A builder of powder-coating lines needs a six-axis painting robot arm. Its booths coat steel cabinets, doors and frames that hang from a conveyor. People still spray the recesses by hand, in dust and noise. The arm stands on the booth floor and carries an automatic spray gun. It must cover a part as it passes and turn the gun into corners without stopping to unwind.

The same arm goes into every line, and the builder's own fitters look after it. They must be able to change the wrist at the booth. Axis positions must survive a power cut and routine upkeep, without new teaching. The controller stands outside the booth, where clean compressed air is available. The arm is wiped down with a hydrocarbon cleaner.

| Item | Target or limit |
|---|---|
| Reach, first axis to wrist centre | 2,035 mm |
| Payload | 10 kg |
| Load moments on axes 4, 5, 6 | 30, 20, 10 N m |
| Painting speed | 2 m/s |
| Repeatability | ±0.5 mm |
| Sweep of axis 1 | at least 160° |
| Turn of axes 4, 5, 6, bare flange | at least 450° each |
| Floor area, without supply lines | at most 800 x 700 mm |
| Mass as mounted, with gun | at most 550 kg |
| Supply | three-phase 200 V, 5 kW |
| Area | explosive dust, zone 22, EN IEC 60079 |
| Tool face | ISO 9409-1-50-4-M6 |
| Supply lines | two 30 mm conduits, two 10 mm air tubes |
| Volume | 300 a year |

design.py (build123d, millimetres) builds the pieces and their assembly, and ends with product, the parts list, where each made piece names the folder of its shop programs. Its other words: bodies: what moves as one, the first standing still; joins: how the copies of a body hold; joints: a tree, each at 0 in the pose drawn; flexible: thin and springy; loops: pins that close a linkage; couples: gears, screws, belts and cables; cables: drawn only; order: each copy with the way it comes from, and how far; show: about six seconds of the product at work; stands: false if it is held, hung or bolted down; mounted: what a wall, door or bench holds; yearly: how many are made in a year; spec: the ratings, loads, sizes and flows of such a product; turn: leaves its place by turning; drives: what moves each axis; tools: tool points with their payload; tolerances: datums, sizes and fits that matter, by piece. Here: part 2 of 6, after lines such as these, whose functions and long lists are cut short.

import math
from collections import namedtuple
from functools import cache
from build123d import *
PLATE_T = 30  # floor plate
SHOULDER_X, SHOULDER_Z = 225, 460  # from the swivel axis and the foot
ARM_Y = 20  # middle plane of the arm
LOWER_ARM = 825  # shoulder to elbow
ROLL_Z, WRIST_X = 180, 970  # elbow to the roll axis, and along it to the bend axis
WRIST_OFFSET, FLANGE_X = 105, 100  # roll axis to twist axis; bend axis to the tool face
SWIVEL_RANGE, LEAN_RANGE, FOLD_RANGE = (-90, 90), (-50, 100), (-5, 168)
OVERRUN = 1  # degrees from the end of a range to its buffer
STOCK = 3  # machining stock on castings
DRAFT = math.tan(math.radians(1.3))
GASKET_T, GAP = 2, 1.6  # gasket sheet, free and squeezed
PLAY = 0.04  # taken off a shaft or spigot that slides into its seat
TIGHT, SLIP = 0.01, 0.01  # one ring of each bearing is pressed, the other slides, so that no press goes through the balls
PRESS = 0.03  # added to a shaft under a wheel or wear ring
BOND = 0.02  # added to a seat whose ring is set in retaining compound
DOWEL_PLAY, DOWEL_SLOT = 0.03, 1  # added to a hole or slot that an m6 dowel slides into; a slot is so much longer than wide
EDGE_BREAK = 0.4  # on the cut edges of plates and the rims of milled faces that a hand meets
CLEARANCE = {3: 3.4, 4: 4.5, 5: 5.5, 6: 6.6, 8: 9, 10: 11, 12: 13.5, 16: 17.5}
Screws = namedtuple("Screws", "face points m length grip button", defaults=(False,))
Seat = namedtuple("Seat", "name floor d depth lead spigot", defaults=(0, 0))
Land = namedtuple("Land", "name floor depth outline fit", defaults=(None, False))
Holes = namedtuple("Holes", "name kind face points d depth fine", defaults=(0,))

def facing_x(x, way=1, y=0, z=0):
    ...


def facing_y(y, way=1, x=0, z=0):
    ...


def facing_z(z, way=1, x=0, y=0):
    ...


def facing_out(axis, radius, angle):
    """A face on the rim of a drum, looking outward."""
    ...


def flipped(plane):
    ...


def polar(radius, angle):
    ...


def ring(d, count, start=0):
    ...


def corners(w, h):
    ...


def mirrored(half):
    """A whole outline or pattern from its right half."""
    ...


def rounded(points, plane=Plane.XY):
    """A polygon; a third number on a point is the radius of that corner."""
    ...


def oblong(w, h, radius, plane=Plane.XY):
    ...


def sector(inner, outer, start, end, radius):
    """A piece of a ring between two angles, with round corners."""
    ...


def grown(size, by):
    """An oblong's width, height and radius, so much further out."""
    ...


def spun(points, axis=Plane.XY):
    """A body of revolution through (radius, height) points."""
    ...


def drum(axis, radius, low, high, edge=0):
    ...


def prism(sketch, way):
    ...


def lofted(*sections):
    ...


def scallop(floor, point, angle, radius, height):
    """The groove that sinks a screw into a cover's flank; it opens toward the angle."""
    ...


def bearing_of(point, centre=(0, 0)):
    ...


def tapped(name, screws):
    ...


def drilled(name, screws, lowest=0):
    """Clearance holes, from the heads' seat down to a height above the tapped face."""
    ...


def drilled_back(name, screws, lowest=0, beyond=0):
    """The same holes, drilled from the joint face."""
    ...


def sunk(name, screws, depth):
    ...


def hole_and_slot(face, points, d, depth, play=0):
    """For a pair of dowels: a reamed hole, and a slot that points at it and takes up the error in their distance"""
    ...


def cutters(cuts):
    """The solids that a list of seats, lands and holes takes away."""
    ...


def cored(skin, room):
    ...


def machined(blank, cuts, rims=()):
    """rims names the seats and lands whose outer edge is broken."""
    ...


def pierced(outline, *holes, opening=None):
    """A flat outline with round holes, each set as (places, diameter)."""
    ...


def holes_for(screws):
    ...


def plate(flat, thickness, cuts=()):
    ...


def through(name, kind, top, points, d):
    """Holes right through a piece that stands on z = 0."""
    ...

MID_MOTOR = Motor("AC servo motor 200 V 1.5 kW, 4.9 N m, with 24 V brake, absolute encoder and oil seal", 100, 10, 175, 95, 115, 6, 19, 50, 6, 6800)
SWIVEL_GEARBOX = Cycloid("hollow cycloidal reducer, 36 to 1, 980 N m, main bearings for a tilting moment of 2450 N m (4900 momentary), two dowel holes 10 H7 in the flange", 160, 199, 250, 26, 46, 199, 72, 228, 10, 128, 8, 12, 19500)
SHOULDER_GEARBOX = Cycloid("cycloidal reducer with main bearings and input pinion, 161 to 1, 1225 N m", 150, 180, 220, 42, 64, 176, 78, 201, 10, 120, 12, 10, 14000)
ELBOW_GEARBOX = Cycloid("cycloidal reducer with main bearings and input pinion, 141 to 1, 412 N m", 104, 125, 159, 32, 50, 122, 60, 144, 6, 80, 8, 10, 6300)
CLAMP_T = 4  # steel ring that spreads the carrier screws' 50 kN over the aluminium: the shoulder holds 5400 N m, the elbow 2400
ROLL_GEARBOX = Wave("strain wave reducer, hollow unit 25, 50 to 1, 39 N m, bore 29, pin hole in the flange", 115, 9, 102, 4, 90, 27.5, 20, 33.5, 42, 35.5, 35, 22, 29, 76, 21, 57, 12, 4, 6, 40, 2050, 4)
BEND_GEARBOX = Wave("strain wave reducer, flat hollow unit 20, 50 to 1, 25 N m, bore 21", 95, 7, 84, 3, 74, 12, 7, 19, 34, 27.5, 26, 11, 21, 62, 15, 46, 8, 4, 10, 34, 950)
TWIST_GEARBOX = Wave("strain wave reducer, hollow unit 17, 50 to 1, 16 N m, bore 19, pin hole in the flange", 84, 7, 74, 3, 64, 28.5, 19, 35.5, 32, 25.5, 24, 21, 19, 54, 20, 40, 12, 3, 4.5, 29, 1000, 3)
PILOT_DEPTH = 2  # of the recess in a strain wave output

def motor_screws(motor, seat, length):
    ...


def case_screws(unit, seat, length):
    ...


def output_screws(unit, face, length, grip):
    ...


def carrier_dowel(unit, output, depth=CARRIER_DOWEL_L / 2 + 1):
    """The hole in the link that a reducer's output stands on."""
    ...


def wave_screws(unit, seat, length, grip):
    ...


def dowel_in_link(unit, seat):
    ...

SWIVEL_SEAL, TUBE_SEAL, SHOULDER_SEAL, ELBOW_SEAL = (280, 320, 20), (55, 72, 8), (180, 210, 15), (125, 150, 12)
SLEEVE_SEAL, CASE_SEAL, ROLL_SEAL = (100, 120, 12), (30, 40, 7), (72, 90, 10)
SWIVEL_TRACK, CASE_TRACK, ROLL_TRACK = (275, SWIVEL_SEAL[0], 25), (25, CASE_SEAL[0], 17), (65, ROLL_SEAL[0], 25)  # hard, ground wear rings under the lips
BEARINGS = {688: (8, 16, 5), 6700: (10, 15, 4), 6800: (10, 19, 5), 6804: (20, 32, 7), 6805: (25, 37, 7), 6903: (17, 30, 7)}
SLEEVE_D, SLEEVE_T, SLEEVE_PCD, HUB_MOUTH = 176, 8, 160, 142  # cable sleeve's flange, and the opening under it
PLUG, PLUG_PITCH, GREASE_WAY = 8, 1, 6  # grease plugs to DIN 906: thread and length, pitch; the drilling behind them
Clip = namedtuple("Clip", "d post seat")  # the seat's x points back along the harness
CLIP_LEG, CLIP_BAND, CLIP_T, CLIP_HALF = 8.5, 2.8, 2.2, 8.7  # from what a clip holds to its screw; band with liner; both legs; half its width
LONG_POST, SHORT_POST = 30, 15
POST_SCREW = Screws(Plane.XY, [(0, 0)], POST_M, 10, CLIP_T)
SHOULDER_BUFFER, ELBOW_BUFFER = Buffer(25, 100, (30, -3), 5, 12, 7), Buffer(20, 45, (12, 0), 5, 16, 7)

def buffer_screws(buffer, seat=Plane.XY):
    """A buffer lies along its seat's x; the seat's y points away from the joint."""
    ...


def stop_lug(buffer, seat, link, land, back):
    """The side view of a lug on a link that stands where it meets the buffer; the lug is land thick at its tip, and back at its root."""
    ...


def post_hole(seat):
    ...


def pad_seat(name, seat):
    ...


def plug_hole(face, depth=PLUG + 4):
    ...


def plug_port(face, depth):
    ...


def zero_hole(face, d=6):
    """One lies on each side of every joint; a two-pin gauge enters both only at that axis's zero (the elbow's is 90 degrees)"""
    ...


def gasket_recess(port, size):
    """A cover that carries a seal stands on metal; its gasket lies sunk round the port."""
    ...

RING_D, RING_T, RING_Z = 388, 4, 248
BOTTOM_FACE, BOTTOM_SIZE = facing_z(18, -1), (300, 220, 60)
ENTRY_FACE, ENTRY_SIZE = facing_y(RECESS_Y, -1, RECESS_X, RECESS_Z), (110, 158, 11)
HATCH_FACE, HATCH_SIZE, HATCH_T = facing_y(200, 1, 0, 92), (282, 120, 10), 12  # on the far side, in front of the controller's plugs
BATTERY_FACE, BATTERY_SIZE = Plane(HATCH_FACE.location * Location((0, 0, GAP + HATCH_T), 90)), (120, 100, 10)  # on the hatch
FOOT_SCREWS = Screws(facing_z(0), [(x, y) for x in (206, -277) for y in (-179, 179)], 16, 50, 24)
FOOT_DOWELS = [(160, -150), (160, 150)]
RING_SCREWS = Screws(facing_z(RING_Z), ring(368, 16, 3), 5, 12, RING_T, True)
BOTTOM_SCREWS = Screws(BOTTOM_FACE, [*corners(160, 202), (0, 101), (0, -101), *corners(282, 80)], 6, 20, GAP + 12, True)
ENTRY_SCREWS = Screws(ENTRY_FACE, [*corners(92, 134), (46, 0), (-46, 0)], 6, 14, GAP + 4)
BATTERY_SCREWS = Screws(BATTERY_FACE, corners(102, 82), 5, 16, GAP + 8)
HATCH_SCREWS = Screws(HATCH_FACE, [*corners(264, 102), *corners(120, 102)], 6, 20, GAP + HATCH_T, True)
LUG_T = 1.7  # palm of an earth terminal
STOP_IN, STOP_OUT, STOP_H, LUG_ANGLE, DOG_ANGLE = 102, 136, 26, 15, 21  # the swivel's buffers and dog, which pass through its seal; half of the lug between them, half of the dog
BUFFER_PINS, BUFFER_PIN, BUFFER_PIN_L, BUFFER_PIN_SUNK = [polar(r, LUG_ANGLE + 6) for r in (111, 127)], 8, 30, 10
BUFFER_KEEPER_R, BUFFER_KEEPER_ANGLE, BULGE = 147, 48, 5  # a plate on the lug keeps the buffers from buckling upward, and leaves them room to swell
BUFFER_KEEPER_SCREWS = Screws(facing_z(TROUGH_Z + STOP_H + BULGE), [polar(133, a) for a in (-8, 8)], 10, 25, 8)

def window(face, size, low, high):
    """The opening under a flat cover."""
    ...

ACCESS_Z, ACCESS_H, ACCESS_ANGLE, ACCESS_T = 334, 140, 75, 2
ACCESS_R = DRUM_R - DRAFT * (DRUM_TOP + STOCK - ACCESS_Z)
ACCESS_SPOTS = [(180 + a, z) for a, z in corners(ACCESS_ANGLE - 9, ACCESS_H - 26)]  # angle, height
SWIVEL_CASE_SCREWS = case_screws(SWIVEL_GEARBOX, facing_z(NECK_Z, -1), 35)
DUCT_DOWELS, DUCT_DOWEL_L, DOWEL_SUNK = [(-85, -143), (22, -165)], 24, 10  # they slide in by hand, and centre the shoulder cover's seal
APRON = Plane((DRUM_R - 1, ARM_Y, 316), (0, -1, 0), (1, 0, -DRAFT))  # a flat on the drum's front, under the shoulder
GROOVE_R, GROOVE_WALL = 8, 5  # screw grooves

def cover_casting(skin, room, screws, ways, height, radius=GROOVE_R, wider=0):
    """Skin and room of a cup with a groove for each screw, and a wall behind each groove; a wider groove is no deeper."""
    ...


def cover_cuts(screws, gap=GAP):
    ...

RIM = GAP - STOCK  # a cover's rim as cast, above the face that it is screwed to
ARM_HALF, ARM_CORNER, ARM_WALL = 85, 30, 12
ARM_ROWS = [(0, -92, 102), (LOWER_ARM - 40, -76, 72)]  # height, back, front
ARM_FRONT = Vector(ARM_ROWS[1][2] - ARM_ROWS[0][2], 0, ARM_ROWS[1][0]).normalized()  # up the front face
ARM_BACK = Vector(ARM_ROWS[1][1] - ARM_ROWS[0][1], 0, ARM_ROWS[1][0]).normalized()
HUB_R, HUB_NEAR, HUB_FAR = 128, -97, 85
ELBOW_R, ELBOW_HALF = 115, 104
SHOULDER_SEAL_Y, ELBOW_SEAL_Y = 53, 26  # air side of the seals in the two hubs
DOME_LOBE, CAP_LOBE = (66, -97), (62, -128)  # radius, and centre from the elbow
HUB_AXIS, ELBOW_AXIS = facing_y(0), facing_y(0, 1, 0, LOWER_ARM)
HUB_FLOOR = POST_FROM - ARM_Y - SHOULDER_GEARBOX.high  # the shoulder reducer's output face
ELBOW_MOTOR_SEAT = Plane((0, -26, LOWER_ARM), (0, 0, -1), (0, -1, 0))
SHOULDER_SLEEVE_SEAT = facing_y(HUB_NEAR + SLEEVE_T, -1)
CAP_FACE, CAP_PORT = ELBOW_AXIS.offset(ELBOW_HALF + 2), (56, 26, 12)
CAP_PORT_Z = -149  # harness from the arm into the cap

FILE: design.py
CAP_PORT_FACE = facing_y(CAP_FACE.origin.Y, 1, 0, LOWER_ARM + CAP_PORT_Z)
CAP_DOWELS, CAP_DOWEL_L = mirrored([(44, -157)]), 18  # they centre the cap's seal
SHOULDER_OUT_SCREWS = output_screws(SHOULDER_GEARBOX, facing_y(HUB_FLOOR, -1), 40, 20 + CLAMP_T)
SHOULDER_SLEEVE_SCREWS = Screws(SHOULDER_SLEEVE_SEAT, ring(SLEEVE_PCD, 6), 5, 12, 2.5)
ELBOW_CASE_SCREWS = case_screws(ELBOW_GEARBOX, ELBOW_AXIS, 30)
ELBOW_MOTOR_SCREWS = motor_screws(MID_MOTOR, ELBOW_MOTOR_SEAT, 20)
DOME_SCREWS = Screws(facing_y(-ELBOW_HALF, -1, 0, LOWER_ARM), [polar(106, a) for a in range(-45, 226, 45)] + mirrored([(49, -128)]), 6, 20, 9)
CAP_SCREWS = Screws(CAP_FACE, mirrored([(52, -134), (24, -175)]), 6, 25, 13)
CLIP_HOLES = [*[facing_y(way * ARM_HALF, way, x, 486) for way in (-1, 1) for x in (-36, 28)],  # plugged holes for hose clips, in both sides and the back
              *[Plane(Vector(ARM_ROWS[0][1], 0, 0) + ARM_BACK * up, (0, 1, 0), (-ARM_BACK.Z, 0, ARM_BACK.X)) for up in (145, 520)]]
ELBOW_CLIP = Clip(11, SHORT_POST, Plane(ELBOW_MOTOR_SEAT.location * Pos(113, 14)))
SHOULDER_DRAIN = facing_out(HUB_AXIS.offset(HUB_FLOOR + 10), HUB_R, 240)  # the grease has passed the reducer when it leaves here
ELBOW_FILL = facing_out(ELBOW_AXIS.offset(-17), ELBOW_R, 120)
ELBOW_STOP_Y, ELBOW_LUG_W = 30, 54  # the elbow's rear buffer lies in a recess, the front one on a pad
ELBOW_STOPS = [buffer_screws(ELBOW_BUFFER, seat) for seat in (
    Plane((-48, ELBOW_STOP_Y, LOWER_ARM - 123), (0, 1, 0), (polar(1, 150)[0], 0, polar(1, 150)[1])),
    Plane(Vector(ARM_ROWS[1][2], ELBOW_STOP_Y, ARM_ROWS[1][0]) - ARM_FRONT * 68, (0, -1, 0), (ARM_FRONT.Z, 0, -ARM_FRONT.X)).offset(1))]


def arm_section(z, back, front, inset=0):
    r, half = ARM_CORNER - inset, ARM_HALF - inset
    return rounded([(0, -half), (front - inset, -half + DRAFT * front, r), (front - inset, half - DRAFT * front, r),
                    (0, half), (back + inset, half + DRAFT * back, r), (back + inset, -half - DRAFT * back, r)], facing_z(z))


def drafted(body, axis, low, high):
    """Cuts both ends of a body that lies in the parting, with draft along the axis plane's x."""
    with BuildPart() as cut:
        add(body)
        for end, inward in ((low, 1), (high, -1)):
            for side in (1, -1):
                split(bisect_by=Plane(axis.offset(end).origin, axis.y_dir, axis.z_dir * inward - axis.x_dir * side * DRAFT))
    return cut.part


def cast_drum(axis, radius, low, high):
    """A drum that lies in the parting: its ends have stock and draft."""
    rise = STOCK + DRAFT * radius
    return drafted(drum(axis, radius, low - 10, high + 10), axis, low - rise, high + rise)


@cache
def lower_arm_skin():
    heel = stop_lug(SHOULDER_BUFFER, APRON, Pos(SHOULDER_X, ARM_Y, SHOULDER_Z) * Rot(0, LEAN_RANGE[1] + OVERRUN, 0), 14, 135)
    with BuildPart() as skin:
        add(lofted(*[arm_section(*row) for row in ARM_ROWS]))
        add(cast_drum(HUB_AXIS, HUB_R, HUB_NEAR, HUB_FAR))
        add(cast_drum(ELBOW_AXIS, ELBOW_R, -ELBOW_HALF, 5))
        add(cast_drum(facing_y(0, 1, 0, LOWER_ARM + DOME_LOBE[1]), DOME_LOBE[0], -ELBOW_HALF, -55))
        add(cast_drum(facing_y(0, 1, 0, LOWER_ARM + CAP_LOBE[1]), CAP_LOBE[0], 50, CAP_FACE.origin.Y))
        add(lofted(*[oblong(*grown((ELBOW_BUFFER.length + 2, ELBOW_BUFFER.side + 2, 2), depth / 2), ELBOW_STOPS[1].face.offset(-depth)) for depth in (4, 0)]))
        add(drafted(prism(Pos(0, -ARM_HALF) * heel, (0, 2 * ARM_HALF, 0)), HUB_AXIS, -SHOULDER_BUFFER.length / 2 - 3, SHOULDER_BUFFER.length / 2 + 3))
    return skin.part


def buffer_recess(wall=0):
    return prism(oblong(*grown((ELBOW_LUG_W + 8, ELBOW_BUFFER.side + 14, 3), wall), Plane(ELBOW_STOPS[0].face.location * Pos(ELBOW_LUG_W / 2 - ELBOW_STOP_Y, -3, -wall))), ELBOW_STOPS[0].face.z_dir * 80)


@cache
def elbow_scoop():
    """Room for the hub of the upper arm and its rear lug."""
    return drum(ELBOW_AXIS, ELBOW_R + 3, STOCK, 150) + buffer_recess()


@cache
def lower_arm_room():
    """One chamber from the shoulder hub to the elbow motor"""
    seat = ELBOW_MOTOR_SEAT.origin.Y - STOCK
    with BuildPart() as room:
        add(lofted(*[arm_section(*row, ARM_WALL) for row in ARM_ROWS]))
        add([drum(HUB_AXIS, HUB_R, 0, 100, 8), drum(ELBOW_AXIS, ELBOW_R + 15, seat, 100, 8), buffer_recess(ARM_WALL + 5)], mode=Mode.SUBTRACT)
        add(spun([(0, -140), (HUB_MOUTH / 2, -140), (HUB_MOUTH / 2, -72), (HUB_R - 14, -72, 8), (HUB_R - 14, 0, 8), (0, 0)], HUB_AXIS))
        add(drum(ELBOW_AXIS, 96, -145, seat, 6))
        add(drum(facing_y(0, 1, 0, LOWER_ARM + DOME_LOBE[1]), DOME_LOBE[0] - 19, -145, -45))
        add(prism(oblong(*CAP_PORT, facing_y(60, 1, 0, LOWER_ARM + CAP_PORT_Z)), (0, 80, 0)))
    return room.part


@cache
def shoulder_pocket():
    return spun([(0, HUB_FLOOR + 5), (94, HUB_FLOOR + 5, 2), (94, 41), (102, 41), (102, 56), (110, 56), (110, 125), (0, 125)], HUB_AXIS)


LOWER_ARM_RIMS = ["hub face", "cap land", "elbow reducer seat", "dome land", "near hub face"]
LOWER_ARM_CUTS = [
    Seat("hub face", HUB_AXIS.offset(HUB_FAR), 2 * HUB_R + 4, 7),
    Seat("room for the reducer flange", HUB_AXIS.offset(SHOULDER_SEAL_Y), SHOULDER_GEARBOX.flange + 6, HUB_FAR - SHOULDER_SEAL_Y, 1),
    Seat("seal bore", HUB_AXIS.offset(SHOULDER_SEAL_Y - SHOULDER_SEAL[2]), SHOULDER_SEAL[1], SHOULDER_SEAL[2], 1),
    Seat("room for the reducer case", HUB_AXIS.offset(HUB_FLOOR + 3), SHOULDER_GEARBOX.body + 4, 4),
    Seat("shoulder reducer seat", HUB_AXIS.offset(HUB_FLOOR), SHOULDER_GEARBOX.output, 3, 0.5),
    Land("cap land", CAP_FACE, 6), gasket_recess(CAP_PORT_FACE, CAP_PORT),
    Seat("elbow reducer seat", ELBOW_AXIS, 2 * ELBOW_R + 4, STOCK + 1),
    Seat("elbow reducer pilot", ELBOW_AXIS.offset(-12), ELBOW_GEARBOX.pilot, 12, 1),
    Land("dome land", DOME_SCREWS.face, 7),
    Seat("elbow motor seat", ELBOW_MOTOR_SEAT, 140, STOCK + 1),
    Seat("elbow motor pilot", ELBOW_MOTOR_SEAT.offset(-15), MID_MOTOR.pilot, 15, 1), pad_seat("clip", ELBOW_CLIP.seat),
    Seat("near hub face", facing_y(HUB_NEAR, -1), 2 * HUB_R + 4, 7),
    Seat("sleeve seat", SHOULDER_SLEEVE_SEAT, SLEEVE_D, SLEEVE_T, 0.5),
    Seat("screw seat", SHOULDER_OUT_SCREWS.face.offset(SHOULDER_OUT_SCREWS.grip - CLAMP_T), HUB_MOUTH - 2, STOCK + 1),
    drilled_back("shoulder reducer", SHOULDER_OUT_SCREWS), tapped("sleeve", SHOULDER_SLEEVE_SCREWS), tapped("elbow reducer", ELBOW_CASE_SCREWS),
    tapped("elbow motor", ELBOW_MOTOR_SCREWS), post_hole(ELBOW_CLIP.seat), tapped("dome", DOME_SCREWS), tapped("cap", CAP_SCREWS),
    Holes("cap dowels", "ream", CAP_FACE, CAP_DOWELS, 6, DOWEL_SUNK + 0.5), carrier_dowel(SHOULDER_GEARBOX, HUB_AXIS.offset(HUB_FLOOR)), *[tapped("buffer", s) for s in ELBOW_STOPS],
    *[Holes("hose clip", "tap", face, [(0, 0)], 6, ARM_WALL + 4) for face in CLIP_HOLES],
    *plug_port(SHOULDER_DRAIN, 36), *plug_port(ELBOW_FILL, 70),
    zero_hole(facing_out(HUB_AXIS.offset(HUB_FAR - 12), HUB_R, 150)), zero_hole(facing_out(ELBOW_AXIS.offset(-12), ELBOW_R, 180)),
]


def lower_arm_casting():
    return cored(lower_arm_skin(), [elbow_scoop(), shoulder_pocket(), lower_arm_room()])


def make_lower_arm():
    return machined(lower_arm_casting(), LOWER_ARM_CUTS, LOWER_ARM_RIMS)


DOME_SKIRT, DOME_H, DOME_LOBE_H, DOME_WALL = 36, 120, 62, 6
DOME_CUTS = cover_cuts(DOME_SCREWS)


def dome_body(inset, low):
    face, r = DOME_SCREWS.face, ELBOW_R - inset
    with BuildPart() as body:
        with BuildSketch(Plane(face.origin, -face.y_dir, -face.x_dir)) as section:
            with BuildLine():
                Polyline((0, DOME_H - inset), (0, low), (r, low), (r - 1.2, DOME_SKIRT))
                TangentArc((0, DOME_H - inset), (r - 1.2, DOME_SKIRT), tangent=(1, 0))
            make_face()
        revolve(section.sketch.faces(), Axis(face.origin, face.z_dir))
        lobe, top = DOME_LOBE[0] - inset, DOME_LOBE_H - inset
        add(spun([(0, low), (lobe, low), (lobe - 2, top, 5), (0, top)], Plane(face.from_local_coords((0, DOME_LOBE[1])), face.y_dir, face.z_dir)))
    return body.part


def dome_casting():
    ways = [bearing_of(p, (0, DOME_LOBE[1] * (p[1] < -ELBOW_R))) for p in DOME_SCREWS.points]
    return cover_casting(dome_body(0, RIM), dome_body(DOME_WALL, RIM - 1), DOME_SCREWS, ways, 95, wider=4)


def make_elbow_dome():
    return machined(cored(*dome_casting()), DOME_CUTS)


CAP_SKIRT, CAP_H, CAP_LOBE_H, CAP_WALL = 24, 58, 46, 6
CAP_RIMS = ["gasket land"]
CAP_CUTS = [*cover_cuts(CAP_SCREWS, 0), Seat("seal bore", flipped(CAP_FACE.offset(SLEEVE_SEAL[2] + 1)), SLEEVE_SEAL[1], SLEEVE_SEAL[2] + 1, 1),
            *hole_and_slot(flipped(CAP_FACE), [(x, -y) for x, y in CAP_DOWELS], 6, CAP_DOWEL_L - DOWEL_SUNK + 1)]


def cap_body(inset, low, groove_from, groove_r):
    r, lobe, top = ELBOW_R - inset, CAP_LOBE[0] - inset, CAP_LOBE_H - inset
    with BuildPart() as body:
        add(spun([(0, low), (r, low), (r - 1, CAP_SKIRT, 18), (r - 30, CAP_H - inset, 40), (0, CAP_H - inset)], CAP_FACE))
        add(spun([(0, low), (lobe, low), (lobe - 1.5, top, 8), (0, top)], Plane(CAP_FACE.from_local_coords((0, CAP_LOBE[1])), CAP_FACE.y_dir, CAP_FACE.z_dir)))
        for point in CAP_SCREWS.points:
            add(scallop(CAP_FACE.offset(groove_from), point, bearing_of(point, (0, CAP_LOBE[1])), groove_r, 60), mode=Mode.SUBTRACT)
    return body.part


@cache
def cap_skin():
    return cap_body(0, -STOCK, CAP_SCREWS.grip + 1.5, GROOVE_R - 1)


@cache
def cap_room():
    bore = SLEEVE_SEAL[0] / 2 + 3
    with BuildPart() as room:
        add(cap_body(CAP_WALL, 9, 0, GROOVE_R + GROOVE_WALL - 1))
        add(spun([(0, 0), (bore + 28, 0), (bore + 15, 18), (0, 18)], CAP_FACE), mode=Mode.SUBTRACT)
        add([scallop(CAP_FACE, point, bearing_of(point, (0, CAP_LOBE[1])), 7, 17) for point in CAP_DOWELS], mode=Mode.SUBTRACT)
        add(drum(CAP_FACE, bore, -30, 25))
        add(prism(oblong(*CAP_PORT, facing_y(ELBOW_HALF - 29, 1, 0, LOWER_ARM + CAP_PORT_Z)), (0, 45, 0)))
    return room.part


def make_elbow_cap():
    return machined(cored(cap_skin(), cap_room()), CAP_CUTS, CAP_RIMS)


# ---------------------------------------------------------------- wrist motor housing
BOX_HALF, BOX_LOW, BOX_HIGH = 90, 118, 267
MOUTH_X, REAR_X, LEDGE_X, FOREARM_X, TIP_X = 5, -141, 100, 300, 855
ROLL_AXIS = facing_x(0, 1, 0, ROLL_Z)
FOREARM_ROWS = [(FOREARM_X - 5, 50, 114, 200, 262, 24), (780, 46, 119, 192, 246, 22), (800, 63, 111, 212, 249, 34), (TIP_X + 5, 64, 112, 212, 248, 34)]  # x, half width, sole, eaves, ridge, half ridge
FOREARM_WALL = 8
UPPER_HUB_NEAR = 2
ELBOW_SLEEVE_SEAT = Plane((0, ELBOW_HALF - SLEEVE_T, 0), (polar(1, 40)[0], 0, polar(1, 40)[1]), (0, 1, 0))
RISER_ANGLE = 70  # the harness rises from the hub at this slant
SIDE_FACE, SIDE_SIZE = facing_y(BOX_HALF + 8, 1, 58, 192), (84, 100, 10)
BULKHEAD_T, CASE_FLANGE = 12, 13
LEDGE_T, SIDE_POCKET_FROM, SIDE_POCKET_TO = 18, 25, 92  # the bulkhead's tapped holes end blind in the ledge, the rear cover's short of the harness pocket
BULKHEAD_HALF = [(59, -52, 11), (73, -44, 11), (73, 64, 11), (58, 77, 11)]  # about the roll axis
ELBOW_OUT_SCREWS = output_screws(ELBOW_GEARBOX, HUB_AXIS.offset(ELBOW_GEARBOX.high), 30, 12 + CLAMP_T)
ELBOW_OUTPUT = facing_y(ELBOW_GEARBOX.high, -1)
ELBOW_SLEEVE_SCREWS = SHOULDER_SLEEVE_SCREWS._replace(face=ELBOW_SLEEVE_SEAT)
REAR_SCREWS = Screws(facing_x(MOUTH_X, -1), mirrored([(83, 156), (83, 228)]), 5, 35, 25)
SIDE_SCREWS = Screws(SIDE_FACE, corners(66, 82), 5, 12, GAP + 3, True)
BULKHEAD_SCREWS = Screws(facing_x(LEDGE_X, -1, 0, ROLL_Z), mirrored([(0, -44), (62, 24), (44, 64)]), 6, 35, BULKHEAD_T + CASE_FLANGE)
BULKHEAD_DOWELS = mirrored([(58, 46)])
FRONT_WALL, FRONT_STOCK, FOREARM_WASHER = 16, 2, (8.4, 21, 4)  # hard washers on spot faces spread each screw's 31 kN to 110 MPa
FOREARM_SCREWS = Screws(facing_x(FOREARM_X, -1, 0, ROLL_Z), mirrored([(0, 57), (28, 19), (29, -33)]), 8, 40, FRONT_WALL + FOREARM_WASHER[2])
FOREARM_DOWELS = mirrored([(36, -16)])
CHEEK_W, CHEEK_ROWS = 148, [(195, 138, 244), (220, 138, 244), (281, 208, 242)]  # the front chamber reaches into both cheeks: width; x, floor, roof
FITTING_HOLES = Holes("holes for paint valves", "tap", facing_y(-BOX_HALF, -1), [(81, 232), (166, 232), (120, 148), (166, 148)], 6, 8)
ELBOW_DRAIN = facing_out(HUB_AXIS.offset(42.5), ELBOW_R - 1, 200)
CASE_WAYS = mirrored([(46, 36)])  # grease passes the ledge here, into the gear case and out of it
CASE_PORTS = [facing_y(side * BOX_HALF, side, LEDGE_X + 9, ROLL_Z + CASE_WAYS[0][1]) for side in (1, -1)]


def forearm_section(x, half, sole, eaves, ridge, top, inset=0):
    r = 16 - inset
    return rounded(mirrored([(0, sole + inset), (half - inset, sole + inset + DRAFT * half, r), (half - inset, eaves - inset / 4, 20),
                             (top - inset * 0.6, ridge - inset - DRAFT * top, r - 2), (0, ridge - inset)]), facing_x(x))


def box_side(y, low, high, back):
    """The housing's side view at one depth."""
    mouth = MOUTH_X - STOCK - DRAFT * (BOX_HALF - abs(y))
    return rounded([(mouth, low), (240 - back, low, 6), (322 - back, 228, 10), (300 - back, high - 7, 10), (mouth, high)], facing_y(y, -1))


@cache
def housing_skin():
    depths = [(0, BOX_LOW, BOX_HIGH, 0), (60, BOX_LOW + 1.5, BOX_HIGH - 1.5, 6), (BOX_HALF, BOX_LOW + 13, BOX_HIGH - 15, 20)]
    with BuildPart() as skin:
        add(lofted(*[box_side(*row) for row in sorted(mirrored(depths))]))
        add(drafted(lofted(*[forearm_section(x, *FOREARM_ROWS[0][1:]) for x in (210, FOREARM_X + 12)]), ROLL_AXIS, 215, FOREARM_X + 8))
        add(spun([(0, 0), (ELBOW_R, 0), (ELBOW_R - DRAFT * ELBOW_HALF, ELBOW_HALF + STOCK), (0, ELBOW_HALF + STOCK)], HUB_AXIS))
        add(lofted(*[rounded([(8 + d, 60), (62, 60 + d), (160, 140 + d), (8 + d, 140 + d)], facing_y(y, -1)) for y, d in ((0, 0), (BOX_HALF + 4, 3))]))
        add(lofted(oblong(SIDE_SIZE[0] + 8, SIDE_SIZE[1] + 8, 14, SIDE_FACE.offset(-10)), oblong(SIDE_SIZE[0] + 2, SIDE_SIZE[1] + 2, 11, SIDE_FACE.offset(STOCK))))
        for stop, fold, size in zip(ELBOW_STOPS, (FOLD_RANGE[0] - OVERRUN, FOLD_RANGE[1] + OVERRUN), ((14, 70), (66, 20))):
            extrude(stop_lug(ELBOW_BUFFER, stop.face, Pos(0, 0, LOWER_ARM) * Rot(0, fold - 90, 0), *size), ELBOW_LUG_W, (0, 1, 0), taper=math.degrees(math.atan(DRAFT)))
    return skin.part


def chamber_section(x, near, far):
    return rounded([(-61, 126, 8), (61, 126, 8), (far, 135, 8), (far, 246, 8), (60, 259, 8), (-60, 259, 8), (-near, 246, 8), (-near, 135, 8)], facing_x(x))


@cache
def housing_room():
    """Motor chamber, the ledge for the bulkhead, the front chamber and the harness way from the hub"""
    with BuildPart() as room:
        add(prism(chamber_section(-45, 75, 75), (LEDGE_X - STOCK + 45, 0, 0)))
        add(prism(oblong(30, 110, 8, facing_x(SIDE_POCKET_FROM, 1, 69, 191)), (SIDE_POCKET_TO - SIDE_POCKET_FROM, 0, 0)))
        add(prism(rounded(mirrored([(8, -37, 3), (12, -49, 3), (64, -49, 14), (64, 10, 6), (42, 18, 6), (28, 70, 10)]), ROLL_AXIS.offset(90)), (30, 0, 0)))
        add(lofted(oblong(150, 122, 24, facing_x(LEDGE_X + LEDGE_T, 1, 0, 191)), oblong(150, 120, 24, facing_x(205, 1, 0, 190)), oblong(86, 122, 12, facing_x(232, 1, 0, 188))))
        add(lofted(forearm_section(210, *FOREARM_ROWS[0][1:], FOREARM_WALL), forearm_section(FOREARM_X - FRONT_WALL - FRONT_STOCK, *FOREARM_ROWS[0][1:], FOREARM_WALL)))
        add(lofted(*[oblong(CHEEK_W, high - low, 14, facing_x(x, 1, 0, (low + high) / 2)) for x, low, high in CHEEK_ROWS]))
        add(drum(ROLL_AXIS, 22, 270, FOREARM_X + 70))
        add(window(SIDE_FACE, SIDE_SIZE, -20, 30))
        add(drum(HUB_AXIS, HUB_MOUTH / 2, ELBOW_GEARBOX.high + ELBOW_OUT_SCREWS.grip - CLAMP_T + STOCK, 140))
        way = Vector(polar(1, RISER_ANGLE)[0], 0, polar(1, RISER_ANGLE)[1])
        add(prism(oblong(21, 50, 7, Plane(way * 50 + Vector(0, 76.5, 0), (0, 1, 0), way)), way * 105))
    return room.part


@cache
def elbow_pocket():
    return spun([(0, -35), (80, -35), (80, 23), (72, 23), (72, 35), (66, 35), (66, ELBOW_GEARBOX.high - 5, 2), (0, ELBOW_GEARBOX.high - 5)], HUB_AXIS)


HOUSING_RIMS = ["far hub face", "side cover land", "near hub face", "rear cover land", "forearm seat"]
HOUSING_CUTS = [
    Seat("far hub face", HUB_AXIS.offset(ELBOW_HALF), 2 * ELBOW_R + 2, STOCK + 1),
    Seat("sleeve seat", ELBOW_SLEEVE_SEAT, SLEEVE_D, SLEEVE_T, 0.5),
    Seat("screw seat", ELBOW_OUT_SCREWS.face.offset(ELBOW_OUT_SCREWS.grip - CLAMP_T), 104, STOCK + 1),
    Land("side cover land", SIDE_FACE, STOCK + 1, oblong(SIDE_SIZE[0] + 24, SIDE_SIZE[1] + 24, 11)),
    Seat("near hub face", facing_y(UPPER_HUB_NEAR, -1), 2 * ELBOW_R + 4, STOCK),
    Seat("room for the reducer flange", facing_y(ELBOW_SEAL_Y, -1), ELBOW_GEARBOX.flange + 6, ELBOW_SEAL_Y - UPPER_HUB_NEAR, 1),
    Seat("seal bore", facing_y(ELBOW_SEAL_Y + ELBOW_SEAL[2], -1), ELBOW_SEAL[1], ELBOW_SEAL[2], 1),
    Seat("room for the reducer case", facing_y(ELBOW_GEARBOX.high - 3, -1), ELBOW_GEARBOX.body + 4, 4),
    Seat("elbow reducer seat", facing_y(ELBOW_GEARBOX.high, -1), ELBOW_GEARBOX.output, 3, 0.5),
    Land("rear cover land", REAR_SCREWS.face, 6, rounded(mirrored([(105, BOX_LOW - 2, 11), (105, 280, 11)]))),
    Land("ledge", BULKHEAD_SCREWS.face, STOCK + 1, rounded(mirrored([(y + 0.6, z + math.copysign(0.8, z), r) for y, z, r in BULKHEAD_HALF]))),
    Land("forearm seat", facing_x(FOREARM_X), 24, rounded(mirrored([(52, 100, 11), (52, 201, 20), (25, 265, 12)]))),
    drilled("elbow reducer", ELBOW_OUT_SCREWS, -4), tapped("sleeve", ELBOW_SLEEVE_SCREWS), tapped("side cover", SIDE_SCREWS), tapped("rear cover", REAR_SCREWS),
    tapped("bulkhead", BULKHEAD_SCREWS), Holes("bulkhead dowels", "ream", BULKHEAD_SCREWS.face, BULKHEAD_DOWELS, 6, 10),
    Holes("washer seats", "spot", FOREARM_SCREWS.face.offset(FRONT_WALL + FRONT_STOCK), FOREARM_SCREWS.points, FOREARM_WASHER[1] + 1, FRONT_STOCK),
    drilled_back("forearm", FOREARM_SCREWS), Holes("forearm dowels", "ream", ROLL_AXIS.offset(FOREARM_X), FOREARM_DOWELS, 6, 11), FITTING_HOLES,
    carrier_dowel(ELBOW_GEARBOX, ELBOW_OUTPUT, ELBOW_OUT_SCREWS.grip - CLAMP_T + 1), zero_hole(facing_out(HUB_AXIS.offset(14), ELBOW_R, 180)),
    *plug_port(ELBOW_DRAIN, 50), *[cut for face in CASE_PORTS for cut in plug_port(face, BOX_HALF - CASE_WAYS[0][0] + 2)], Holes("grease ways", "drill", BULKHEAD_SCREWS.face, CASE_WAYS, GREASE_WAY - 1, 9),
]


def housing_casting():
    return cored(housing_skin(), [housing_room(), elbow_pocket()])


def make_wrist_motor_housing():
    return machined(housing_casting(), HOUSING_CUTS, HOUSING_RIMS)


REAR_WALL, REAR_BEVEL = 5, 16
FLUTES, FLUTE_R, FLUTE_FROM = mirrored([(42, BOX_LOW - 6)]), 14, 56  # along the cover's underside
REAR_COVER_CUTS = cover_cuts(REAR_SCREWS)


def rear_section(x, inset, drop=0):
    inset += DRAFT * (MOUTH_X - x)
    low, high, half = BOX_LOW + 1 + inset, BOX_HIGH - 1 - inset - drop, BOX_HALF - inset
    return rounded(mirrored([(half - 26, low, 14), (half, low + 11, 10), (half, high - 13, 10), (half - 26, high, 14)]), facing_x(x))


def rear_cover_casting():
    rim = MOUTH_X - RIM
    skin = lofted(rear_section(rim, 0), rear_section(REAR_X + REAR_BEVEL, 0), rear_section(REAR_X + 4, 2, 8), rear_section(REAR_X, 7, 12))
    room = lofted(rear_section(rim + 1, REAR_WALL), rear_section(REAR_X + REAR_BEVEL + 3, REAR_WALL + 1), rear_section(REAR_X + REAR_WALL + 1, REAR_WALL + 6, 8))
    skin, room = (cored(body, [scallop(REAR_SCREWS.face.offset(FLUTE_FROM - wall), p, 270, FLUTE_R + wall, 110) for p in FLUTES]) for body, wall in ((skin, 0), (room, REAR_WALL)))
    return cover_casting(skin, room, REAR_SCREWS, [bearing_of((y, 0)) for y, _ in REAR_SCREWS.points], 150, 7, wider=9)


def make_rear_cover():
    return machined(cored(*rear_cover_casting()), REAR_COVER_CUTS)


# ---------------------------------------------------------------- forearm
ROLL_SEAT = ROLL_AXIS.offset(TIP_X)
NOSE_SCREWS = wave_screws(ROLL_GEARBOX, ROLL_SEAT, 30, 21)
FOREARM_CUTS = [
    Land("root", FOREARM_SCREWS.face, STOCK + 1), tapped("root", FOREARM_SCREWS), *hole_and_slot(FOREARM_SCREWS.face, FOREARM_DOWELS, 6, 10),
    Land("tip", ROLL_SEAT, STOCK + 1), Seat("roll reducer bore", ROLL_SEAT.offset(-30), ROLL_GEARBOX.body, 30, 0.5), tapped("roll reducer", NOSE_SCREWS), dowel_in_link(ROLL_GEARBOX, ROLL_SEAT),
]


@cache
def forearm_skin():
    return drafted(lofted(*[forearm_section(*row) for row in FOREARM_ROWS]), ROLL_AXIS, FOREARM_X - STOCK, TIP_X + STOCK)


@cache
def forearm_room():
    root, waist = FOREARM_ROWS[:2]
    with BuildPart() as room:
        add(lofted(forearm_section(FOREARM_X + 29, *root[1:], FOREARM_WALL), forearm_section(*waist, FOREARM_WALL),
                   forearm_section(806, *FOREARM_ROWS[2][1:], FOREARM_WALL + 1), forearm_section(TIP_X - 20, *FOREARM_ROWS[3][1:], FOREARM_WALL + 1)))
        add([drum(ROLL_AXIS, 22, FOREARM_X - 60, FOREARM_X + 40), drum(ROLL_AXIS, ROLL_GEARBOX.body / 2 - STOCK, TIP_X - 30, TIP_X + 60)])
    return room.part


def make_forearm():
    milled = machined(cored(forearm_skin(), forearm_room()), FOREARM_CUTS)
    with BuildPart() as piece:
        add(milled)
        chamfer(piece.faces().sort_by(Axis.X)[-1].outer_wire().edges(), EDGE_BREAK)
    return piece.part


# ---------------------------------------------------------------- wrist housings
NECK_X = TIP_X + ROLL_GEARBOX.rise - WRIST_X  # the roll reducer's output face, from the bend axis
BRANCH_R, BRANCH_FROM, BRANCH_TO, BARREL_R, BARREL_BACK = 44, -68, 52, 50, -48
ROLL_FLOOR, ROLL_BORE, PORT_D = -49, 67, 36
NECK_CLOSURE = 0.02  # added to the bearing seat in the neck, which the wear ring squeezes
BEND_SEAT = facing_y(51)
PINION_SPAN, SHIM = 30, 0.5  # over the bevel pinion's two bearings; a shim as drawn, which is picked from 0.3 to 0.8
BEND_FOOT = BEND_SEAT.origin.Y + BEND_GEARBOX.rise - WRIST_OFFSET  # the bend reducer's output face, from the twist axis
KNUCKLE_R, KNUCKLE_END, KNUCKLE_BORE, KNUCKLE_FLOOR = 40, 38, 56, -25
FLOAT = 1  # the cross shaft is this free to grow through its outer bearing
TWIST_SEAT = facing_x(67.5)
ALONG_X, ALONG_Y = Plane((0, 0, 0), (0, 0, 1), (1, 0, 0)), Plane((0, 0, 0), (0, 0, 1), (0, 1, 0))
ROLL_OUT_SCREWS = output_screws(ROLL_GEARBOX, facing_x(NECK_X), 50, ROLL_FLOOR - NECK_X)
BEND_RING_SCREWS = wave_screws(BEND_GEARBOX, BEND_SEAT, 16, 9.5)
BEND_OUT_SCREWS = output_screws(BEND_GEARBOX, facing_y(BEND_FOOT), 20, KNUCKLE_FLOOR - BEND_FOOT)

TWIST_RING_SCREWS = wave_screws(TWIST_GEARBOX, TWIST_SEAT, 20, 14)
FRONT_COVER_SCREWS = Screws(facing_x(BRANCH_TO), ring(77, 6), 4, 12, 4, True)
PORT_COVER_SCREWS = Screws(facing_y(BARREL_BACK, -1), ring(48, 6), 4, 10, 4, True)
KNUCKLE_COVER_SCREWS = Screws(facing_y(KNUCKLE_END), ring(67, 6, 30), 4, 10, 4, True)
KNUCKLE_VENT = facing_x(-KNUCKLE_R, -1, KNUCKLE_FLOOR + 8)


@cache
def roll_housing_skin():
    neck, end = ROLL_TRACK[0] / 2 + 2, NECK_X - PILOT_DEPTH - 2
    with BuildPart() as skin:
        add(drafted(spun([(0, end - 3), (neck, end - 3), (neck, BRANCH_FROM - 3), (BRANCH_R, BRANCH_FROM - 2, 4), (BRANCH_R, 60), (0, 60)], ALONG_X), ALONG_X, end - 1, BRANCH_TO + 3))
        add(drafted(spun([(0, BARREL_BACK - 4), (29, BARREL_BACK - 4), (BARREL_R, -32, 14), (BARREL_R, 60), (0, 60)], ALONG_Y), ALONG_Y, BARREL_BACK - 3, BEND_SEAT.origin.Y + 3))
    return skin.part


@cache
def roll_housing_room():
    with BuildPart() as room:
        add(drum(facing_x(0), ROLL_BORE / 2 - 2, ROLL_FLOOR + 2, BRANCH_TO + 35, 3))
        add(spun([(0, -80), (PORT_D / 2 - 2, -80), (PORT_D / 2 - 2, -34), (26, -34), (39, -22, 5), (39, 30), (35, 35), (35, 85), (0, 85)], facing_y(0)))
    return room.part


ROLL_HOUSING_CUTS = [
    Land("front", FRONT_COVER_SCREWS.face, 4),
    Seat("gear chamber", facing_x(ROLL_FLOOR), ROLL_BORE, BRANCH_TO - ROLL_FLOOR, 0.5),
    Seat("bearing seat", facing_x(ROLL_FLOOR - PINION_SPAN - SHIM), BEARINGS[6804][1] + BOND + NECK_CLOSURE, PINION_SPAN + SHIM, 0.5),
    Land("neck", facing_x(NECK_X - PILOT_DEPTH + 0.2, -1), 4),
    Seat("pilot", facing_x(NECK_X, -1), 90, PILOT_DEPTH - 0.2, 0.5, ROLL_GEARBOX.recess - PLAY),
    Seat("wear ring seat", facing_x(BRANCH_FROM, -1), 112, BRANCH_FROM - NECK_X, 0.5, ROLL_TRACK[0] + PRESS),
    Seat("shaft way", facing_x(ROLL_FLOOR - PINION_SPAN, -1), 28, ROLL_FLOOR - PINION_SPAN - NECK_X + PILOT_DEPTH),
    Seat("room for the hollow shaft", facing_x(NECK_X + 2, -1), ROLL_GEARBOX.shaft + 1, PILOT_DEPTH + 2),
    Land("bend reducer seat", BEND_SEAT, 4), Seat("bend reducer bore", BEND_SEAT.offset(-19), BEND_GEARBOX.body, 19, 0.5),
    Land("port", PORT_COVER_SCREWS.face, 4), Seat("port bore", PORT_COVER_SCREWS.face.offset(-16), PORT_D, 16, 0.5),
    drilled_back("roll reducer", ROLL_OUT_SCREWS, beyond=1), tapped("bend reducer", BEND_RING_SCREWS), tapped("front cover", FRONT_COVER_SCREWS), tapped("port cover", PORT_COVER_SCREWS),
    zero_hole(facing_z(-BRANCH_R, -1, BRANCH_FROM + 10), 4), zero_hole(facing_z(-BARREL_R, -1, 0, BEND_SEAT.origin.Y - 7), 4),
]


def make_roll_housing():
    return machined(cored(roll_housing_skin(), roll_housing_room()), ROLL_HOUSING_CUTS)


@cache
def bend_housing_skin():
    seat, foot = TWIST_SEAT.origin.X, BEND_FOOT - PILOT_DEPTH - 2
    with BuildPart() as skin:
        add(drafted(drum(ALONG_Y, KNUCKLE_R, -50, 50), ALONG_Y, foot - 1, KNUCKLE_END + 3))
        add(drafted(spun([(0, -5), (36, -5), (36, 52, 3), (44, 57, 3), (44, 75), (0, 75)], ALONG_X), ALONG_X, 0, seat + 3))
    return skin.part


@cache
def bend_housing_room():
    with BuildPart() as room:
        add(drum(facing_y(0), KNUCKLE_BORE / 2 - 2, KNUCKLE_FLOOR + 2, KNUCKLE_END + 35, 3))
        add(spun([(0, 0), (22, 0), (22, 40), (30, 40), (30, 100), (0, 100)], facing_x(0)))
    return room.part


BEND_HOUSING_CUTS = [
    Seat("cover land", KNUCKLE_COVER_SCREWS.face, 2 * KNUCKLE_R + 4, 4),
    Seat("gear chamber", facing_y(KNUCKLE_FLOOR), KNUCKLE_BORE, KNUCKLE_END - KNUCKLE_FLOOR, 0.5),
    Seat("bearing seat", facing_y(KNUCKLE_FLOOR - BEARINGS[6800][2] - FLOAT), BEARINGS[6800][1] - TIGHT, BEARINGS[6800][2] + FLOAT, 0.3),
    Seat("shaft way", facing_y(BEND_FOOT - 6), 16, KNUCKLE_FLOOR - BEND_FOOT),
    Seat("foot", facing_y(BEND_FOOT - PILOT_DEPTH + 0.2, -1), 2 * KNUCKLE_R + 4, 10),
    Seat("pilot", facing_y(BEND_FOOT, -1), 2 * KNUCKLE_R + 2, PILOT_DEPTH - 0.2, 0.5, BEND_GEARBOX.recess - PLAY),
    Land("twist reducer seat", TWIST_SEAT, 4), Seat("twist reducer bore", TWIST_SEAT.offset(-29.5), TWIST_GEARBOX.body, 29.5, 0.5),
    drilled_back("bend reducer", BEND_OUT_SCREWS, beyond=1), tapped("twist reducer", TWIST_RING_SCREWS), dowel_in_link(TWIST_GEARBOX, TWIST_SEAT), tapped("cover", KNUCKLE_COVER_SCREWS),
    zero_hole(facing_z(-KNUCKLE_R, -1, 0, BEND_FOOT + 6), 4), plug_hole(KNUCKLE_VENT, KNUCKLE_R - KNUCKLE_BORE / 2 + 3),
]


def make_bend_housing():
    return machined(cored(bend_housing_skin(), bend_housing_room()), BEND_HOUSING_CUTS)


# ---------------------------------------------------------------- floor plate
PLATE_X, PLATE_L, PLATE_W, PLATE_CORNER, PLATE_EDGE = -34, 680, 592, 58, 1.5
ON_PLATE = Pos(PLATE_X, 0, PLATE_T)
ANCHORS, LEVELLERS, SPARE_HOLES = corners(596, 504), [*corners(638, 384), *corners(462, 550)], corners(572, 388)
ANCHOR_L, LEVELLER_L, FOOT_DOWEL_L = 60, 60, 30
PLATE_CUTS = [
    through("anchors", "drill", PLATE_T, ANCHORS, 18), through("levelling screws", "tap", PLATE_T, LEVELLERS, 12), through("lifting eyes", "tap", PLATE_T, SPARE_HOLES, 10),
    through("foot", "tap", PLATE_T, [(x - PLATE_X, y) for x, y in FOOT_SCREWS.points], 16), through("dowels", "ream", PLATE_T, [(x - PLATE_X, y) for x, y in FOOT_DOWELS], 12),
]


def floor_plate_flat():
    with BuildSketch() as flat:
        Rectangle(PLATE_L, PLATE_W)
        chamfer(flat.vertices(), PLATE_CORNER)
    return flat.sketch


def make_floor_plate():
    with BuildPart() as piece:
        extrude(floor_plate_flat(), PLATE_T, (0, 0, 1))
        chamfer(piece.edges().group_by(Axis.Z)[-1], PLATE_EDGE)
        add(cutters(PLATE_CUTS), mode=Mode.SUBTRACT)
    return piece.part


# ---------------------------------------------------------------- flat covers and brackets
def cover_flat(size, screws, *holes):
    return pierced(oblong(*size), holes_for(screws), *holes)


def thickness(screws):
    """Of a cover that lies on a gasket."""
    return round(screws.grip - GAP, 1)


def angle_bracket(foot, leg, width, t, cuts=()):
    """Two flats, each drawn from the end of the bend; the inner radius is one thickness."""
    with BuildPart() as bracket:
        extrude(Pos(2 * t, 0) * foot, t, (0, 0, 1))
        extrude(upright(t) * leg, t, (-1, 0, 0))
        with BuildSketch(Plane.XZ):
            with Locations((2 * t, 2 * t)):
                Circle(2 * t)
                Circle(t, mode=Mode.SUBTRACT)
            Rectangle(4 * t, 4 * t, mode=Mode.INTERSECT)
        extrude(amount=width / 2, both=True)
        if cuts:
            add(cutters(cuts), mode=Mode.SUBTRACT)
    return bracket.part


def upright(t):
    """The inner face of an angle bracket's leg."""
    return Plane((t, 0, 2 * t), (0, 0, 1), (-1, 0, 0))


def tongue(length, width, radius):
    return rounded([(0, -width / 2), (length, -width / 2, radius), (length, width / 2, radius), (0, width / 2)])


def swivel_ring_flat():
    return pierced(Circle(RING_D / 2), ([(0, 0)], SWIVEL_SEAL[0] + 8), holes_for(RING_SCREWS))


def make_swivel_ring():
    flat = swivel_ring_flat()
    with BuildPart() as piece:
        extrude(flat, RING_T, (0, 0, 1))
        chamfer(piece.faces().sort_by(Axis.Z)[-1].outer_wire().edges(), EDGE_BREAK)
    return piece.part


# The dog slides onto two hard dowels in the swivel reducer's flange, which take its blow. It pries with 1010 N m, and the two screws keep the joint shut up to 1450
DOG_T, DOG_GRIP, DOG_LEAD = 48, 35, 2  # the lead-in guides it past the seal's lip
DOG_DOWELS, DOG_DOWEL, DOG_DOWEL_L, DOG_DOWEL_SUNK = [polar(SWIVEL_GEARBOX.case_pcd / 2, 180 + a) for a in (-5, 5)], 10, 40, 22
DOG_SCREWS = SWIVEL_CASE_SCREWS._replace(points=SWIVEL_CASE_SCREWS.points[5:7], length=SWIVEL_CASE_SCREWS.length + DOG_GRIP, grip=SWIVEL_CASE_SCREWS.grip + DOG_GRIP)
SHORT_CASE_SCREWS = SWIVEL_CASE_SCREWS._replace(points=[p for p in SWIVEL_CASE_SCREWS.points if p not in DOG_SCREWS.points])


def counterbored(screws, top):
    """In a piece that stands on the tapped face."""
    screws = screws._replace(face=Plane.XY)
    return [sunk("screw seats", screws, top - screws.grip), drilled("screws", screws, -0.5)]


DOG_CUTS = [*counterbored(DOG_SCREWS._replace(grip=DOG_GRIP), DOG_T), Holes("dowels", "ream", facing_z(0, -1), DOG_DOWELS, DOG_DOWEL + DOWEL_PLAY, DOG_DOWEL_SUNK + 0.5)]
STOP_BUFFER_CUTS = [through("pins", "drill", STOP_H, BUFFER_PINS, BUFFER_PIN - 0.3)]


def dog_outline():
    return sector(STOP_IN, STOP_OUT, 180 - DOG_ANGLE, 180 + DOG_ANGLE, 3)


def make_stop_dog():
    with BuildPart() as dog:
        extrude(dog_outline(), DOG_T, (0, 0, 1))
        chamfer(dog.edges().group_by(Axis.Z)[-1], DOG_LEAD)
        add(cutters(DOG_CUTS), mode=Mode.SUBTRACT)
    return dog.part


def stop_buffer_outline():
    return sector(STOP_IN, STOP_OUT, LUG_ANGLE, 180 - SWIVEL_RANGE[1] - OVERRUN - DOG_ANGLE, 3)


def make_stop_buffer():
    return plate(stop_buffer_outline(), STOP_H, STOP_BUFFER_CUTS)


def make_buffer_keeper():
    return plate(pierced(sector(STOP_IN, BUFFER_KEEPER_R, -BUFFER_KEEPER_ANGLE, BUFFER_KEEPER_ANGLE, 4), holes_for(BUFFER_KEEPER_SCREWS)), BUFFER_KEEPER_SCREWS.grip)


def bar_buffer(buffer):
    return plate(Rectangle(buffer.length, buffer.side), buffer.side, counterbored(buffer_screws(buffer), buffer.side))


def make_shoulder_buffer():
    return bar_buffer(SHOULDER_BUFFER)


def make_elbow_buffer():
    return bar_buffer(ELBOW_BUFFER)


CLAMP_OUT, CLAMP_IN = 9.5, 13  # a clamp ring's edges, from its screws


def clamp_ring(unit, screws):
    return plate(pierced(Circle(unit.out_pcd / 2 + CLAMP_OUT), ([(0, 0)], unit.out_pcd - 2 * CLAMP_IN), holes_for(screws)), CLAMP_T)


def make_shoulder_clamp_ring():
    return clamp_ring(SHOULDER_GEARBOX, SHOULDER_OUT_SCREWS)


def make_elbow_clamp_ring():
    return clamp_ring(ELBOW_GEARBOX, ELBOW_OUT_SCREWS)


# The bottom cover carries the connectors, the encoder board and the harness clip. The plugs stand in one row that faces the hatch, 117 behind it,
# with 25 round each coupling ring for the fingers; the sockets' wires lift out through the bracket's slots
BRACKET_T, BRACKET_W, BRACKET_FOOT, BRACKET_LEG, BRACKET_SLOT = 5, 246, 26, 74, 20
BOTTOM_TOP = facing_z(BOTTOM_FACE.origin.Z - GAP)
ON_BRACKET = BOTTOM_TOP.location * Location((0, 52, 0), 90)
CONNECTOR_D, CONNECTOR_FLANGE, CONNECTOR_HOLES, CONNECTOR_HOLE, CONNECTOR_T, PLUG_L, SOCKET_L = 35, 44.5, 34.9, 3.73, 3, 42, 18  # MIL-DTL-5015, shell 24
CONNECTOR_PITCH = 66
CONNECTORS = [(50, (k - 1.5) * CONNECTOR_PITCH) for k in range(4)]  # shoulder; swivel and elbow; wrist and brakes; signals
CONNECTOR_SCREWS = Screws(flipped(upright(BRACKET_T)), [(u + a, v + b) for u, v in CONNECTORS for a, b in corners(CONNECTOR_HOLES, CONNECTOR_HOLES)], 3, 8, CONNECTOR_T)
BRACKET_EARTH_SCREWS = Screws(upright(BRACKET_T).offset(BRACKET_T), [(62, 0), (62, CONNECTOR_PITCH)], 5, 8, LUG_T)
BRACKET_SCREWS = Screws(facing_z(0), [(25, k * CONNECTOR_PITCH) for k in (-1, 0, 1)], 5, 10, BRACKET_T)
BRACKET_CUTS = [tapped("connectors", CONNECTOR_SCREWS), tapped("earth", BRACKET_EARTH_SCREWS)]
BOARD_L, BOARD_W, BOARD_T, STANDOFF_H, STANDOFF_STUD = 70, 100, 1.6, 10, 6
BOARD_SCREWS = Screws(facing_z(0), corners(BOARD_L - 10, BOARD_W - 10), 3, 6, BOARD_T)
STANDOFFS = Screws(Plane(BOTTOM_TOP.location * Location((73, -10, 0), 180)), BOARD_SCREWS.points, BOARD_SCREWS.m, STANDOFF_STUD, 0)
SIGNAL_SOCKET, BATTERY_SOCKETS, ENCODER_SOCKETS = (-26, 0), [(14, 43), (-6, 43)], [(5, y) for y in range(-30, 31, 12)]
BASE_CLIP = Clip(24, LONG_POST, Plane(BOTTOM_TOP.location * Location((-86, -72, 0), 90)))
BOTTOM_COVER_CUTS = [tapped(name, screws._replace(face=Plane(BOTTOM_FACE.offset(GAP).location.inverse() * frame * screws.face.location)))
                     for name, frame, screws in (("bracket", ON_BRACKET, BRACKET_SCREWS), ("standoffs", Location(), STANDOFFS), ("clip post", BASE_CLIP.seat.location, POST_SCREW._replace(length=14)))]
HATCH_CUTS = [tapped("battery cover", BATTERY_SCREWS._replace(face=Plane(HATCH_FACE.offset(GAP).location.inverse() * BATTERY_FACE.location)))]


def make_bottom_cover():
    return plate(cover_flat(BOTTOM_SIZE, BOTTOM_SCREWS), thickness(BOTTOM_SCREWS), BOTTOM_COVER_CUTS)


def make_hatch():
    return cored(plate(cover_flat(HATCH_SIZE, HATCH_SCREWS), HATCH_T, HATCH_CUTS), window(HATCH_CUTS[0].face, BATTERY_SIZE, -HATCH_T, 0))


def connector_bracket_flats():
    foot = pierced(tongue(BRACKET_FOOT, BRACKET_W, 24), ([(x - 2 * BRACKET_T, y) for x, y in BRACKET_SCREWS.points], CLEARANCE[BRACKET_SCREWS.m]))
    slots = [Pos(*point) * tongue(BRACKET_LEG, BRACKET_SLOT, 1) for point in CONNECTORS]
    return foot, pierced(tongue(BRACKET_LEG, BRACKET_W, 6), (CONNECTORS, CONNECTOR_D + 1), opening=slots)


def make_connector_bracket():
    return angle_bracket(*connector_bracket_flats(), BRACKET_W, BRACKET_T, BRACKET_CUTS)


def make_encoder_board():
    return plate(pierced(Rectangle(BOARD_L, BOARD_W), (BOARD_SCREWS.points, 3.2)), BOARD_T)


GLANDS, GLAND_D = [(-14, 36), (-14, -16)], 32  # M32 x 1.5
AIR_PORTS, AIR_D = [(21, 16), (21, -36)], 20  # M20 x 1: purge air in, exhaust


def make_entry_plate():
    return plate(cover_flat(ENTRY_SIZE, ENTRY_SCREWS, (GLANDS, GLAND_D + 0.4), (AIR_PORTS, AIR_D + 0.4)), thickness(ENTRY_SCREWS))


CELL_SCREWS = Screws(facing_z(0, -1), mirrored([(33, 0)]), 3, 8, 4)
TWIN_SOCKET_Y, TWIN_SOCKET_H, TWIN_SOCKET_WAYS = 25, 14, (-7, 7)  # a new pack is plugged in beside the old one before that comes out
TWIN_SOCKET_SCREWS = CELL_SCREWS._replace(points=mirrored([(20, TWIN_SOCKET_Y)]))
BATTERY_COVER_CUTS = [tapped("battery", CELL_SCREWS), tapped("socket", TWIN_SOCKET_SCREWS)]


def make_battery_cover():
    return plate(cover_flat(BATTERY_SIZE, BATTERY_SCREWS), thickness(BATTERY_SCREWS), BATTERY_COVER_CUTS)


def make_side_cover():
    return plate(cover_flat(SIDE_SIZE, SIDE_SCREWS), thickness(SIDE_SCREWS))


ACCESS_OPENING = (46, 94, 12)  # in the gasket: angle, height, rise


def rolled(radius, t, angle, height, rise=0):
    """A sheet that lies on the turret's drum."""
    with BuildPart() as sheet:
        with BuildSketch(Plane.XZ.rotated((0, 0, 180 - angle / 2))):
            with Locations((radius + t / 2, rise)):
                Rectangle(t, height)
        revolve(axis=Axis.Z, revolution_arc=angle)
    return sheet.part


def access_holes():
    return [Holes("screw", "drill", facing_out(facing_z(z), ACCESS_R + 5, angle), [(0, 0)], CLEARANCE[5], 7) for angle, z in ACCESS_SPOTS]


def make_access_plate():
    return machined(rolled(ACCESS_R + GAP, ACCESS_T, ACCESS_ANGLE, ACCESS_H), access_holes())


# Two bars and two tie rods clamp the hose bracket round the rear cover.
BAR_X, BAR_W, BAR_T, BAR_FROM, BAR_TO = -117, 28, 6, -118, 265
BAR_RISE = 1 + DRAFT * (MOUTH_X - BAR_X - BAR_W / 2)
BAR_LOW, BAR_HIGH = BOX_LOW + BAR_RISE - BAR_T, BOX_HIGH - BAR_RISE
TIE_RODS, TIE_ROD_L, TIE_ROD_Z, BAR_HOLES, HOSE_D = (-100, 100), 210, 105, (130, 215, 245), 15
CLIP_SCREW = Screws(facing_z(BAR_LOW + BAR_T, -1, BAR_X, BAR_HOLES[-1]), [(0, 0)], 6, 16, BAR_T + CLIP_T)


def hose_bar_flat():
    outline = Pos(0, (BAR_FROM + BAR_TO) / 2) * oblong(BAR_W, BAR_TO - BAR_FROM, 2)
    return pierced(outline, ([(0, y) for y in (*TIE_RODS, *BAR_HOLES)], CLEARANCE[6]))


def make_hose_bar():
    flat = hose_bar_flat()
    with BuildPart() as piece:
        extrude(flat, BAR_T, (0, 0, 1))
        chamfer([edge for face in piece.faces().filter_by(Axis.Z) for edge in face.outer_wire().edges()], EDGE_BREAK)
    return piece.part
